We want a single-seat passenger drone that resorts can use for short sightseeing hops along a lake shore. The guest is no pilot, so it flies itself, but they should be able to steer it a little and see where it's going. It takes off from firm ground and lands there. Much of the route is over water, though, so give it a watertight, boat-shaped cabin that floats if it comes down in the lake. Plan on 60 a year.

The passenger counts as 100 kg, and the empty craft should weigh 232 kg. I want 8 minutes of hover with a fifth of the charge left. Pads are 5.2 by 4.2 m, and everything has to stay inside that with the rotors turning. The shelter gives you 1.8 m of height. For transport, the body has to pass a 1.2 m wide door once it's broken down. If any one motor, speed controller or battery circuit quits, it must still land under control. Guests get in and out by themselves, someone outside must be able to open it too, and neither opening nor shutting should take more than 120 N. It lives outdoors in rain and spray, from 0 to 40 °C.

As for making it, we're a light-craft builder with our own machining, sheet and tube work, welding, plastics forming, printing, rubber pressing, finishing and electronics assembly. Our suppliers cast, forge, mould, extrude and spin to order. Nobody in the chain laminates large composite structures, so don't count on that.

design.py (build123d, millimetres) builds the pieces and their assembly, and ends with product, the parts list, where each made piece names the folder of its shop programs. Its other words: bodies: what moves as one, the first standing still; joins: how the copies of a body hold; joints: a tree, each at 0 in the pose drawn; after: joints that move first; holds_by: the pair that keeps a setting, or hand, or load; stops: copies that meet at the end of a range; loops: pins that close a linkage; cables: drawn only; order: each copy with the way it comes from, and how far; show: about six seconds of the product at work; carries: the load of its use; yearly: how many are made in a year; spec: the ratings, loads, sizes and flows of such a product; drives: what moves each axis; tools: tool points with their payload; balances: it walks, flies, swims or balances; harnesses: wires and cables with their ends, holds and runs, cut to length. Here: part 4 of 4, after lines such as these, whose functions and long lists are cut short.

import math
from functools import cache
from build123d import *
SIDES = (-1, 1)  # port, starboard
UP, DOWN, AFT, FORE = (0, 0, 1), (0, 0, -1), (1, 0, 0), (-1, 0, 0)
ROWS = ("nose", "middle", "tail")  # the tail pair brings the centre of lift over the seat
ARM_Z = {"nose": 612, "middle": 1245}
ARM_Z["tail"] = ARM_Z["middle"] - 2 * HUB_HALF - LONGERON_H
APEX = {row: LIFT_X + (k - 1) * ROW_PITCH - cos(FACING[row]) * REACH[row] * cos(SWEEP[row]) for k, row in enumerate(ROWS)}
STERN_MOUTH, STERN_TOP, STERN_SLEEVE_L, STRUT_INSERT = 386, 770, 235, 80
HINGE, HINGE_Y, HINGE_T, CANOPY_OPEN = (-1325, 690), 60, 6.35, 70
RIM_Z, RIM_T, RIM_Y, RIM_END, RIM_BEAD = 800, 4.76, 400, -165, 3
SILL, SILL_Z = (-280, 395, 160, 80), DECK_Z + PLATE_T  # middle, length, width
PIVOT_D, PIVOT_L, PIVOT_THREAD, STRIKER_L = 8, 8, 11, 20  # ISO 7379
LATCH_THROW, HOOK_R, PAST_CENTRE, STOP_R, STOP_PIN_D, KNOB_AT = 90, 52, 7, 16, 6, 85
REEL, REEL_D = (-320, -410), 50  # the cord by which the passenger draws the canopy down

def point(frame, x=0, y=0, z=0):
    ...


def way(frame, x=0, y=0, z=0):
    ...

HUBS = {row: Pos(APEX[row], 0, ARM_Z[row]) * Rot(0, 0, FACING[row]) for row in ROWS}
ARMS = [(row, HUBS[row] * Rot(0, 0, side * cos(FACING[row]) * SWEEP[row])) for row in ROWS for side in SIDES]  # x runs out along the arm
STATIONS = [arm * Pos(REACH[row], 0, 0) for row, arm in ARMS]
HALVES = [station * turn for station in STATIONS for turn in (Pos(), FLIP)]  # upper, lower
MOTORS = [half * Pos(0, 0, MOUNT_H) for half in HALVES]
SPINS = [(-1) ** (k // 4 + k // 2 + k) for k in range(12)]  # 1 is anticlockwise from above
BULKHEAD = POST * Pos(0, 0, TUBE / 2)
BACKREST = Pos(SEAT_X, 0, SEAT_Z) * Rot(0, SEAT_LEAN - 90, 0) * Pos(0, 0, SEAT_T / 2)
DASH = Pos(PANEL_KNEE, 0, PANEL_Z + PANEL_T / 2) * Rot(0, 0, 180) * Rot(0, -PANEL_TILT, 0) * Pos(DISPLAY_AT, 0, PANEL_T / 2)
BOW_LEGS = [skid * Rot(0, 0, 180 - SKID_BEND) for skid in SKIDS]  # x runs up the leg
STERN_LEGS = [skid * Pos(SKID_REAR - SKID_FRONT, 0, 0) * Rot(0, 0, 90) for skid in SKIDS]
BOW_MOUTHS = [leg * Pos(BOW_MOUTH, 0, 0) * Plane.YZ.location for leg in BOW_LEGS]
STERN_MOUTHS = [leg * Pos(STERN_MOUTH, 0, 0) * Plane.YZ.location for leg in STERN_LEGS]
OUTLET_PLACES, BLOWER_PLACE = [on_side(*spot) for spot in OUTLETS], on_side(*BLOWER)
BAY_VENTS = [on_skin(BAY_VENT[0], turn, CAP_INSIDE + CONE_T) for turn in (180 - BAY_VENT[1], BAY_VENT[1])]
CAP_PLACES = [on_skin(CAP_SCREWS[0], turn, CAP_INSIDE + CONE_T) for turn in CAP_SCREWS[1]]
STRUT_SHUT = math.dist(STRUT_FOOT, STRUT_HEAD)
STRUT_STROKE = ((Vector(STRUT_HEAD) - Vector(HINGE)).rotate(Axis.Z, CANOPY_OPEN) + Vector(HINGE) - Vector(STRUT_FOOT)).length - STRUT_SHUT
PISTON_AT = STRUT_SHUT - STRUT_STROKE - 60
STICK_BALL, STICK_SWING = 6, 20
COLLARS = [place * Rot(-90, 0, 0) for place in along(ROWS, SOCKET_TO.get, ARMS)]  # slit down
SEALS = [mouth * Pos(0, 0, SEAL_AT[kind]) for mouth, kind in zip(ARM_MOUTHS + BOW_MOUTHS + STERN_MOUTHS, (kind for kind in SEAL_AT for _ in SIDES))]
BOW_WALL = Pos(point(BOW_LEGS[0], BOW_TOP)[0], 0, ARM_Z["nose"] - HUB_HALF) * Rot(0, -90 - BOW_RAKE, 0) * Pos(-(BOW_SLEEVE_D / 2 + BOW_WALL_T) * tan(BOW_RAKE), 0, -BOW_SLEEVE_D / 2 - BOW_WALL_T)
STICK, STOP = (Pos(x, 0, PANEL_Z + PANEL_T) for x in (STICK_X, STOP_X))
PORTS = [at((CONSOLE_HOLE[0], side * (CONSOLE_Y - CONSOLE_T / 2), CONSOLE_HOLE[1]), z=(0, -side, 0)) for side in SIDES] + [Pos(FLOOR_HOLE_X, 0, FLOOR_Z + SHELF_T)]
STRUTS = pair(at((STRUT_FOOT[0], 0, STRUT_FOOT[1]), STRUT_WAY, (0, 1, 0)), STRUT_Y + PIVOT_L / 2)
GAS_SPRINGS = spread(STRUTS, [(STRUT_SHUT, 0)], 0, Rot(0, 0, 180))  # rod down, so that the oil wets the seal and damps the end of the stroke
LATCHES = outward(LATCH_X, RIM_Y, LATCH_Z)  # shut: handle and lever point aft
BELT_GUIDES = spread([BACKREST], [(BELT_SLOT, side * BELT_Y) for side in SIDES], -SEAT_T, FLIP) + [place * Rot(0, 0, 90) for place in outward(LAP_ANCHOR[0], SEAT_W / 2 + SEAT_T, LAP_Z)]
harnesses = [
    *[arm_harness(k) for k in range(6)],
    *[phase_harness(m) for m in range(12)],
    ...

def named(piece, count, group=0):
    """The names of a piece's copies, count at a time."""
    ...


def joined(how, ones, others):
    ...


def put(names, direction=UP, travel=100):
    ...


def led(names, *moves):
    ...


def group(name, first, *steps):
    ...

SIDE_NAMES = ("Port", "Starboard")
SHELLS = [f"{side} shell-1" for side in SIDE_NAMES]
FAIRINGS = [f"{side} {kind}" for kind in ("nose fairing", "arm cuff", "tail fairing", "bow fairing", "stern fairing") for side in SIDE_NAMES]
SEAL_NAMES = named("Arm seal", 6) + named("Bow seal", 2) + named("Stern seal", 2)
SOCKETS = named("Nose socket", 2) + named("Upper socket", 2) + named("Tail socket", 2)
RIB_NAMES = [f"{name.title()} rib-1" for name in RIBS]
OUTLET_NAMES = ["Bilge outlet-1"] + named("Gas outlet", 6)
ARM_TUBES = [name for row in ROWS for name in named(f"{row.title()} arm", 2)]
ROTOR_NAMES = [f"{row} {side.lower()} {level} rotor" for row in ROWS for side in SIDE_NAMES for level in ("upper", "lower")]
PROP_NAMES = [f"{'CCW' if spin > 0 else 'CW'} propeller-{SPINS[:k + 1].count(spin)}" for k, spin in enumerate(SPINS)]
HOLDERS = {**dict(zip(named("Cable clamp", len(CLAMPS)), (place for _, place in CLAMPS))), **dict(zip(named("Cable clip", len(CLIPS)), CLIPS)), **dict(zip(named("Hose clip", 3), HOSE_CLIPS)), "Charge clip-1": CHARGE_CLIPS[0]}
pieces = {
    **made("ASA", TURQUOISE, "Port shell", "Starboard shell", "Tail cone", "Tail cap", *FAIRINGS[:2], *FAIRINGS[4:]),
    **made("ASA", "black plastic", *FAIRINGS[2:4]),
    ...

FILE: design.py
def frame_joins():
    """TIG welds of the frame, which is then painted, and what is pressed into it or bonded on."""
    keels, bows, sterns, longerons = (named(piece, 2) for piece in ("Keel beam", "Bow beam", "Stern beam", "Longeron"))
    joins = joined("weld", keels, named("Floor beam", 4) + RIB_NAMES + ["Battery tray-1", "Bilge shelf-1"])
    joins += joined("weld", bows, ["Cross tube-1", "Nose hub plate-1", "Bow bulkhead-1"]) + joined("weld", ["Bow brace-1"], bows + ["Cross tube-1", "Bow bulkhead-1"])
    joins += joined("weld", sterns, ["Cross tube-4", "Tail hub plate-1", "Battery tray-2"])
    joins += joined("weld", longerons, ["Cross tube-3", "Tail hub plate-2", "Middle hub plate-1", "Roof shelf-1"])
    joins += joined("weld", named("Main post", 2), ["Shoulder beam-1"]) + joined("weld", named("Stern post", 2), ["Cross tube-2"])
    joins += joined("weld", named("Bow sleeve", 2), ["Bow bulkhead-1", "Nose hub plate-1"]) + joined("weld", named("Hinge bracket", 2), ["Nose hub plate-2"])
    joins += joined("weld", named("Stern sleeve", 2) + sterns, named("Stern bulkhead", 2)) + [["Battery tray-2", "Stern bulkhead-1", "weld"]]
    for n in (1, 2):
        joins += joined("weld", [f"Keel beam-{n}"], [f"{piece}-{n}" for piece in ("Bow beam", "Stern beam", "Main post", "Belt lug")])
        joins += joined("weld", [f"Fishplate-{n}"], [f"Keel beam-{n}", f"Bow beam-{n}", f"Strut boss-{n}"]) + joined("weld", [f"Fishplate-{n + 2}"], [f"Keel beam-{n}", f"Stern beam-{n}"])
        joins += joined("weld", [f"Longeron-{n}"], [f"Main post-{n}", f"Stern post-{n}"]) + [[f"Stern post-{n}", f"Stern beam-{n}", "weld"]]
        joins += joined("weld", named("Battery chock", 2, n - 1), [f"Battery tray-{n}"]) + joined("stake", named("Panel rivet nut", 6)[n - 1::2], [f"Main post-{n}"])
    joins += joined("weld", named("Floor joist", 2), named("Floor beam", 2)) + joined("weld", named("Antenna boss", 2), ["Middle hub plate-2"]) + [["Antenna boss-3", "Tail hub plate-1", "weld"]]
    joins += joined("press", named("Clinch nut", 4) + named("Standoff", 8), ["Roof shelf-1"]) + joined("stake", named("Belt rivet nut", 2), ["Shoulder beam-1"])
    joins += [[pad, chock, "glue"] for pad, chock in zip(named("Chock pad", 4), named("Battery chock", 4))]
    for k, tube in enumerate(named("Floor beam", 4) + named("Battery chock", 4)):
        joins += joined("stake", named("Rivet nut", 2, k), [tube])
    for k, row in enumerate(ROWS):
        joins += joined("weld", named(f"{row.title()} hub plate", 2), named("Arm sleeve", 2, k) + named("Hub web", 2, k))
    seats = ["Bilge shelf-1", "Bilge shelf-1", "Cross tube-1"] * 2 + ["Cross tube-2", "Cross tube-3"] * 2 + ["Cross tube-2", "Cross tube-4"] * 2
    seats += [seat for n in (1, 2) for seat in [f"Main post-{n}"] * 4 + [f"Keel beam-{n}"] * 7 + ["Bilge shelf-1"]] + ["Bilge shelf-1", "Bilge shelf-1", "Keel beam-2", "Keel beam-1"]
    return joins + [[name, seat, "glue"] for name, seat in zip(HOLDERS, seats)]


def body_joins():
    """Methacrylate adhesive between shells, elastic polyurethane where they meet metal."""
    # the fairings stand in fillets of adhesive, which are not drawn
    joins = joined("glue", SHELLS, ["Keel strap-1", "Roof strap-1", "Tail cone-1", "Canopy seal-1"]) + joined("glue", OUTLET_NAMES + ["Cabin blower-1"], SHELLS[1:])
    for seal, fairing, hull in zip(SEAL_NAMES, FAIRINGS, SHELLS * 2 + ["Tail cone-1"] * 2 + SHELLS * 2):
        joins += joined("glue", [seal, f"{fairing}-1"], [hull])
    joins += joined("glue", named("Bay vent", 2), ["Tail cap-1"]) + joined("glue", named("Cap nut", 6), ["Tail cone-1"])
    joins += [["Charge clip-2", "Port console-1", "glue"], ["Cord reel-1", "Sill plate-1", "glue"], ["Inspection port-3", "Floor-1", "glue"]]
    joins += [["Panel grommet-1", "Instrument panel-1", "snap"]] + joined("snap", named("Bulkhead grommet", 2), ["Cabin bulkhead-1"])
    for n, side in enumerate(SIDE_NAMES, 1):
        joins += joined("glue", [f"{side} bedding-1"], RIB_NAMES + [f"{side} shell-1", f"{side} console-1", "Cabin bulkhead-1"])
        joins += joined("glue", [f"{side} console-1"], RIB_NAMES + [f"{piece}-{n}" for piece in ("Keel beam", "Sill plate", "Armrest", "Inspection port", "Buoyancy block")] + [f"Buoyancy block-{n + 2}"])
        joins += [[f"Mast grommet-{n}", f"{side} shell-1", "press"], [f"Handle grommet-{n}", "Canopy-1", "press"], [f"Stop pin-{n}", f"Latch block-{n}", "press"], [f"Leg plug-{n}", f"Leg strut-{n}", "press"]]
        joins += [[f"Gooseneck-{n}", "Canopy rim-1", "weld"], [f"Striker lug-{n}", f"Sill plate-{n}", "weld"], [f"Belt guide-{n + 2}", f"Seat cheek-{n}", "glue"]]
    joins += joined("weld", ["Seat pan-1"], named("Seat cheek", 2) + named("Seat rail", 2) + named("Seat spine", 2))
    joins += joined("glue", ["Seat pan-1"], ["Seat cushion-1", "Back cushion-1", "Head cushion-1"] + named("Belt guide", 2))
    return joins + joined("weld", ["Pedestal-1"], ["Floor-1", "Instrument panel-1"]) + joined("glue", ["Glazing bead-1"], ["Canopy rim-1", "Canopy-1"])


def arm_joins(k):
    n, tube = k + 1, [ARM_TUBES[k]]
    joins = joined("clamp", tube, [f"Arm collar-{n}"] + named("Motor mount", 2, k)) + joined("glue", tube, [f"Inner saddle-{n}", f"Outer saddle-{n}"]) + joined("snap", named("Slot grommet", 2, k), tube)
    joins += [[SOCKETS[k], f"Arm collar-{n}", "clamp"], [f"Socket grommet-{n}", SOCKETS[k], "press"]] + joined("clamp", [f"Band clamp-{n}", f"Mouth clamp-{n}"], [f"Lead boot-{n}"])
    joins += joined("press", [f"{piece}-{n}" for piece in ("Arm cap", "Arm bung", "Lead boot", "Boot plug")], tube)
    return joins + [[dowel, mount, "press"] for dowel, mount in zip(named("Mount dowel", 2, k), named("Motor mount", 2, k))]


def frame_steps():
    steps = [{"put": ["Keel beam-1"]}, put(named("Floor beam", 4)), put(named("Floor joist", 2)), put("Keel beam-2", (0, 1, 0)), put(named("Bow beam", 2), FORE), put(named("Stern beam", 2), AFT)]
    steps += [put(["Cross tube-1", "Cross tube-4"], UP, 150), put("Bow brace-1", UP, 150), put("Stern bulkhead-1", DOWN, 300), put(named("Stern sleeve", 2), DOWN, 300), put("Stern bulkhead-2", DOWN, 300)]
    steps += [put(named("Battery tray", 2), DOWN, 200), put(named("Battery chock", 4), UP, 300), put("Bilge shelf-1", DOWN), put("Nose hub plate-1"), put(named("Bow sleeve", 2), FORE, 200), put("Bow bulkhead-1", way(BOW_WALL, -1), 200)]
    hub = lambda k: [put(named("Arm sleeve", 2, k)), put(f"{ROWS[k].title()} hub plate-2"), put(named("Hub web", 2, k), way(HUBS[ROWS[k]], -1), 120)]
    steps += hub(0) + [put(named("Hinge bracket", 2)), put("Tail hub plate-1")] + hub(2)
    steps += [put(named("Main post", 2) + named("Stern post", 2)), put("Shoulder beam-1", FORE), put("Cross tube-2", FORE), put(named("Longeron", 2)), put("Cross tube-3"), put("Middle hub plate-1")] + hub(1)
    steps += [put(["Roof shelf-1"] + named("Antenna boss", 2)), put("Antenna boss-3", DOWN)]
    for n, side in enumerate(SIDES, 1):
        steps += [put([f"Fishplate-{n}", f"Fishplate-{n + 2}", f"Belt lug-{n}"], (0, side, 0)), put(f"Strut boss-{n}", (0, side, 0))]
    steps += [put(RIB_NAMES, DOWN, 450), put(named("Rivet nut", 16), UP, 300), put(named("Panel rivet nut", 6) + named("Belt rivet nut", 2), way(BULKHEAD, z=1), 30)]
    return steps + [put(named("Clinch nut", 4) + named("Standoff", 8), UP, 30)]


def electric_steps():
    steps = [put(name, way(place, z=1), 30) for name, place in HOLDERS.items()]
    steps += [put(["Bilge pump-1", "Radar-1"], DOWN), put(named("Hanger screw", 4), UP, 30)]
    steps += [put(named("Chock pad", 4), UP, 300), put(named("Battery module", 2), UP, 300), put(named("Short tie rod", 4), UP, 200), put(named("Battery bar", 2)), put(named("Tie nut", 4), UP, 30)]
    steps += [led(name, (0, 0, 130), (-700, 0, 0), (0, 0, 700)) for name in named("Battery module", 6)[:1:-1]]
    steps += [led(names, (0, 0, lift), (-700, 0, 0), (0, 0, 700)) for names, lift in ((named("Long tie rod", 4), 310), (named("Battery beam", 2), 40), (named("Tie nut", 4, 1), 40))]
    steps += [put(named("Hub board", 2), DOWN, 60), put(named("Board screw", 8), DOWN, 30), led("Flight computer-1", (0, 0, -140), (-700, 0, 0), (0, 0, 700)), put(named("Computer screw", 4), DOWN, 50)]
    return steps + [put(named("Antenna base", 2), UP, 30), put("Antenna base-3", DOWN, 30), put("Radio whip-1", DOWN, 30)]

def hull_steps():
    steps = []
    for k, (side, name) in enumerate(zip(SIDES, SIDE_NAMES)):
        n, out, inlet = k + 1, (0, side, 0), [put("Charge inlet-1", (0, 1, 0), 40), put(["Inlet nut-1", "Charge clip-2"], (0, -1, 0), 200), put("Cord reel-1")] * (side < 0)
        steps += [group(f"striker {n}", f"Sill plate-{n}", put(f"Striker lug-{n}")), group(f"sensor {n}", f"Latch sensor-{n}", put(f"Sensor nut-{n}", (0, -side, 0), 20))]
        steps += [group(f"{name} side", f"{name} console-1", put(f"@striker {n}"), put(f"@sensor {n}", out, 20), put(f"Armrest-{n}"), put([f"Buoyancy block-{n}", f"Buoyancy block-{n + 2}"], out, 200), *inlet)]
        steps += [led(f"@{name} side", (0, 0, 260), (0, side * 500, 0)), put([f"Strut cylinder-{n}", f"Strut rod-{n}"], out, 200), put(f"Pivot screw-{n + 2}", out, 200)]
    steps += [put("Cabin bulkhead-1", way(BULKHEAD, 1), 1100), put(["Charge inlet-2", *named("Bulkhead grommet", 2)], way(BULKHEAD, z=1), 40), put("Inlet nut-2", way(BULKHEAD, z=-1), 40)]
    steps.append({"put": ["Port bedding-1", "Starboard bedding-1"], "in_place": "poured"})  # laid on the edges with a gun
    steps += [put(SHELLS[0], (0, -1, 0), 600), put(["Keel strap-1", "Roof strap-1"], (0, 1, 0), 600), put(SHELLS[1], (0, 1, 0), 600)]
    steps += [group("cone", "Tail cone-1", *[put(name, way(place, z=-1), 30) for name, place in zip(named("Cap nut", 6), CAP_PLACES)]), put("@cone", AFT, 600)]
    steps += [put(name, way(place, z=1), 60) for name, place in zip(OUTLET_NAMES + ["Cabin blower-1"], OUTLET_PLACES + [BLOWER_PLACE])] + [put(named("Mast grommet", 2)), put(named("Antenna", 2))]
    steps.append({"put": ["Canopy seal-1"], "in_place": "wound"})  # it is stuck on from the roll, round the cockpit
    steps += [put(name, way(place, z=-1), 200) for name, place in zip(SEAL_NAMES, SEALS)]
    steps += [put(f"{fairing}-1", way(mouth, z=-1), 300) for fairing, mouth in zip(FAIRINGS[6:], BOW_MOUTHS + STERN_MOUTHS)]
    for k in range(2):  # the strut is pushed up while the skid goes in, then drawn down into it, which traps the bow leg too
        leg, strut, cap = f"leg {k + 1}", f"Leg strut-{k + 1}", f"Leg plug-{k + 1}"
        steps += [group(leg, strut, put(cap, way(STERN_LEGS[k], 1), 30)), put(f"@{leg}", way(STERN_LEGS[k], -1), 480)]
        steps += [{**put(f"Skid-{k + 1}", way(BOW_LEGS[k], -1), 450), "aside": {name: way(STERN_LEGS[k], STRUT_INSERT + 2) for name in (strut, cap)}}]
        steps += [put(named("Leg screw", 2, k), AFT, 30), led(named("Sleeve screw", 2, k), (20, 0, 0), (0, 0, 200), (-900, 0, 0), (0, 0, 800))]
    return steps


def arm_steps(k):
    """An arm is built on the bench, then pushed into its socket and clamped."""
    n, out, inward = k + 1, way(STATIONS[k], 1), way(STATIONS[k], -1)
    steps, controllers, drives = [], [], []
    for m, up, down in ((2 * k, UP, DOWN), (2 * k + 1, DOWN, UP)):
        motor = [f"Motor {part}-{m + 1}" for part in ("stator", "winding", "bell", "magnets")] + named("Motor bearing", 2, m)
        steps.append(group(f"drive {m + 1}", f"Motor mount-{m + 1}", put(f"Mount dowel-{m + 1}", up, 30), put(motor, up), put(named("Motor screw", 4, m), down)))
        controllers += [put(f"Slot grommet-{m + 1}", up, 30), led(f"Speed controller-{m + 1}", way(HALVES[m], 15), way(HALVES[m], z=100)), put(named("Controller screw", 4, m), up, 40)]
        drives.append(put(f"@drive {m + 1}", up))
    steps.append(group(f"arm {n}", ARM_TUBES[k], put([f"Boot plug-{n}", f"Inner saddle-{n}", f"Outer saddle-{n}"], out, 350), *controllers, *drives,
                       put(named("Mount screw", 2, 2 * k), UP, 160), put(named("Mount screw", 2, 2 * k + 1), DOWN, 160),
                       put(f"Lead boot-{n}", inward, 900), put([f"Band clamp-{n}", f"Mouth clamp-{n}"], inward, 900), put(f"Arm cap-{n}", out, 30), put(f"Arm bung-{n}", inward, 30)))
    row = ARMS[k][0]
    to_cockpit = (0, 0, 25 if row == "nose" else 1025 - ARM_Z[row]), (-300 - APEX[row], 0, 0), (0, 0, 900)
    to_tail = (0, 0, -25), (400, -SIDES[k % 2] * 100, 0)
    steps += [group(f"socket {n}", SOCKETS[k], put(f"Socket grommet-{n}", inward, 30)), put(f"@socket {n}", out, 400), led(named("Socket screw", 2, k), *(to_tail if row == "tail" else to_cockpit))]
    steps += [put(f"{FAIRINGS[k]}-1", out, 350), put(f"Arm collar-{n}", out), put(f"@arm {n}", out, 260)]
    return steps + [put(named("Collar screw", 2, k) + [f"Locking screw-{n}"], way(COLLARS[k], z=1), 50)]


def cabin_steps():
    ahead, behind = way(BULKHEAD, z=1), way(BACKREST, z=-1)
    steps = [put("Tail cap-1", AFT, 250)] + [put(name, way(place, z=1), 30) for name, place in zip(named("Cap screw", 6) + named("Bay vent", 2), CAP_PLACES + BAY_VENTS)]
    steps += [group("floor", "Floor-1", put("Pedestal-1"), put("Instrument panel-1")), put("@floor", UP, 1100), put(named("Floor screw", 4), UP, 30)]
    steps += [put(["Stick base-1", "Stick grip-1"]), put(named("Stick screw", 4), UP, 20), put(["Stop switch-1", "Panel grommet-1"]), put("Display-1", way(DASH, z=1), 50), put(named("Display screw", 4), way(DASH, z=-1), 30)]
    steps += [put("Service panel-1", ahead), put(named("Panel screw", 6), ahead, 30)] + [put(name, way(place, z=1), 40) for name, place in zip(named("Inspection port", 2), PORTS)]
    steps.append(led("Inspection port-3", (0, 0, 70), (-120, 0, 0), (0, 0, 900)))
    guides = [put(name, way(place, z=1), 50) for name, place in zip(named("Belt guide", 4), BELT_GUIDES)]
    steps += [group("seat", "Seat pan-1", put(named("Seat rail", 2), DOWN), put("Seat cheek-1", (0, -1, 0)), put("Seat cheek-2", (0, 1, 0)), put(named("Seat spine", 2), behind), *guides), put("@seat", UP, 170)]
    steps += [put(named("Seat screw", 4), UP, 50), put("Seat cushion-1", UP, 150), put(["Back cushion-1", "Head cushion-1"], way(BACKREST, z=1), 150), put(named("Belt pad", 2), ahead, 30)]
    steps += [{"put": ["Seat belt-1"], "in_place": "threaded"}, put(named("Belt screw", 2), ahead, 30)]
    for n, side in enumerate(SIDES, 1):
        steps += [put(f"Belt pad-{n + 2}", (0, side, 0), 30), put(f"Lap screw-{n}", (0, side, 0), 30)]
    return steps


def canopy_steps():
    """The rim is hung and its latches set before it is glazed. The gas springs are pinned with it raised"""
    fittings = [put(named("Gooseneck", 2), DOWN), put(named("Strut bracket", 2) + named("Latch block", 2), DOWN), put(named("Bracket screw", 8), UP, 30)]
    for n, side in enumerate(SIDES, 1):
        fittings += [put(f"Latch spindle-{n}", (0, side, 0), 70)] + [put(f"{piece}-{n}", (0, -side, 0), 40) for piece in ("Stop pin", "Latch spring", "Latch lever", "Latch nut", "Latch knob")]
    steps = [group("canopy", "Canopy rim-1", *fittings), led("@canopy", (25, 0, 22), (105, 0, 18), (0, 0, 700))]
    for n, side in enumerate(SIDES, 1):
        reach, lift = side * (PIVOT_L + PIVOT_THREAD), (0, 0, 800)
        steps += [led(f"Pivot screw-{n}", (0, reach, 0), (220, 0, 0), lift), led(f"Jam nut-{n}", (0, -reach, 0), (220, 0, 0), lift)]
        steps += [led(f"Pivot screw-{n + 4}", (0, -3 * reach, 0), lift), led(f"Jam nut-{n + 4}", (0, reach / 2, 0), (80, 0, 0), (0, -5 * reach, 0), lift)]
        steps += [led(f"Striker pin-{n}", (0, -3 * reach, 0), lift), led(f"Jam nut-{n + 2}", (0, side * 8, 0), (110, 0, 0), (0, -4 * reach, 0), lift)]
    steps += [{"put": ["Glazing bead-1"], "in_place": "poured"}, put("Canopy-1", UP, 900)]  # the bead is laid with a gun
    return steps + [put(f"{piece}-{n}", (0, side, 0), 120) for n, side in enumerate(SIDES, 1) for piece in ("Handle grommet", "Latch handle", "Handle screw")]


def rotor_steps(m):
    up = DOWN if m % 2 else UP
    return [put(PROP_NAMES[m], up, 40), put(f"Pressure plate-{m + 1}", up, 40), put(named("Propeller screw", 6, m), up, 50)]


def spin_by(turns):
    return {name: 360 * turns * spin for name, spin in zip(ROTOR_NAMES, SPINS)}


def side_joints(k):
    side, n = SIDE_NAMES[k].lower(), k + 1
    return [
        {"name": f"{side} latch", "type": "hinge", "on": "canopy", "moves": f"{side} latch", "at": point(LATCHES[k]), "axis": (0, -1, 0), "range": [0, LATCH_THROW], "holds_by": [f"Latch spring-{n}", f"Latch lever-{n}"]},
        {"name": f"{side} strut", "type": "hinge", "on": "hull", "moves": f"{side} rod", "at": point(STRUTS[k]), "axis": (0, 1, 0)},
        {"name": f"{side} rod", "type": "slide", "on": f"{side} rod", "moves": f"{side} strut", "at": point(GAS_SPRINGS[k], PISTON_AT), "axis": way(STRUTS[k], 1), "range": [0, STRUT_STROKE]},
    ]


LATCHES_OPEN, LATCHES_SHUT = ({"port latch": angle, "starboard latch": angle} for angle in (LATCH_THROW, 0))

product = {
    "name": "Single-seat passenger drone on skids",
    "yearly": 60,
    "pieces": pieces,
    "bodies": {
        "hull": [],
        **{name: [f"Motor bell-{m + 1}", f"Motor magnets-{m + 1}", PROP_NAMES[m], f"Pressure plate-{m + 1}", *named("Propeller screw", 6, m)] for m, name in enumerate(ROTOR_NAMES)},
        "canopy": ["Canopy-1", "Canopy rim-1", "Glazing bead-1", *named("Bracket screw", 8), *named("Pivot screw", 2, 2), *named("Jam nut", 2, 2),
                   *[name for piece in ("Gooseneck", "Strut bracket", "Latch block", "Stop pin", "Latch spring", "Handle grommet") for name in named(piece, 2)]],
        **{f"{side.lower()} latch": [f"Latch {part}-{n}" for part in ("lever", "spindle", "handle", "nut", "knob")] + [f"Handle screw-{n}"] for n, side in enumerate(SIDE_NAMES, 1)},
        **{f"{side.lower()} {body}": [f"{piece}-{n}"] for n, side in enumerate(SIDE_NAMES, 1) for body, piece in (("strut", "Strut cylinder"), ("rod", "Strut rod"))},
        "stick": ["Stick grip-1"],
    },
    "joins": frame_joins() + body_joins() + [join for k in range(6) for join in arm_joins(k)],
    "joints": [
        *[{"name": name, "type": "hinge", "on": "hull", "moves": name, "at": point(motor, z=20), "axis": UP} for name, motor in zip(ROTOR_NAMES, MOTORS)],
        {"name": "canopy", "type": "hinge", "on": "hull", "moves": "canopy", "at": [HINGE[0], 0, HINGE[1]], "axis": (0, -1, 0), "range": [0, CANOPY_OPEN], "after": LATCHES_OPEN, "holds_by": ["Strut cylinder-1", "Strut rod-1"]},
        *side_joints(0),
        *side_joints(1),
        {"name": "stick", "type": "ball", "on": "hull", "moves": "stick", "at": point(STICK, z=STICK_BALL), "axis": UP, "range": [-STICK_SWING, STICK_SWING], "holds_by": ["Stick base-1", "Stick grip-1"]},  # a gimbal that its springs centre
    ],
    "loops": [{"between": [f"{side.lower()} strut", "canopy"], "at": point(strut, STRUT_SHUT), "axis": (0, 1, 0)} for side, strut in zip(SIDE_NAMES, STRUTS)],
    "stops": [
        {"joint": "canopy", "at": 0, "between": ["Canopy-1", "Canopy seal-1"]},
        {"joint": "canopy", "at": CANOPY_OPEN, "between": ["Strut rod-1", "Strut cylinder-1"]},
        *[{"joint": joint, "at": angle, "between": [f"Latch lever-{n}", f"Stop pin-{n}"]} for n, joint in enumerate(LATCHES_OPEN, 1) for angle in (0, LATCH_THROW)],
    ],
    "cables": [{"d": 4, "finish": "black fabric", "through": [["hull", [*REEL, SILL_Z + REEL_D + 6], UP], ["canopy", [*REEL, RIM_Z + RIM_T], UP]]}],  # the pull cord, knotted in the rim
    # Direct drive: a pair lifts 102 kgf at 2550 rpm, 1.63 times its share of 375 kg. Hover, at 2000 rpm, takes 25 N m; with one drive out, 30 N m
    "drives": [{"joint": name, "by": [f"Motor stator-{m + 1}", f"Motor bell-{m + 1}"], "rated": 31, "peak": 41, "speed": 2550 * 6} for m, name in enumerate(ROTOR_NAMES)],
    "tools": [{"on": "Seat pan-1", "at": [-105, 0, 745], "payload_kg": 100}],
    # It flies, from land. The hull is watertight, but on bare skids it has no righting arm afloat and its lowest blades meet the water
    "balances": True,
    "carries": [{"on": ["Seat pan-1"], "newtons": 1000}],
    "harnesses": harnesses,
    "order": frame_steps() + electric_steps() + hull_steps() + [step for k in range(6) for step in arm_steps(k)] + cabin_steps() + canopy_steps() + [step for m in range(12) for step in rotor_steps(m)],
    "show": [
        {"move": LATCHES_OPEN, "seconds": 0.3},
        {"move": {"canopy": CANOPY_OPEN}, "seconds": 1.2},
        {"move": {"canopy": 0}, "seconds": 1.1},
        {"move": LATCHES_SHUT, "seconds": 0.3},
        {"move": {**spin_by(2), "stick.tilt": 15}, "seconds": 1.5, "steady": True},
        {"move": {**spin_by(7), "stick.tilt": 0}, "seconds": 2, "steady": True},
    ],
    "spec": {
        "grams": 232000,
        "volts": 88.8,
        "loads": [{"on": f"Motor mount-{2 * k + 1}", "newtons": 1000, "way": UP, "at": point(STATIONS[k])} for k in (0, 2, 4)],  # a pair's full thrust
    },
}
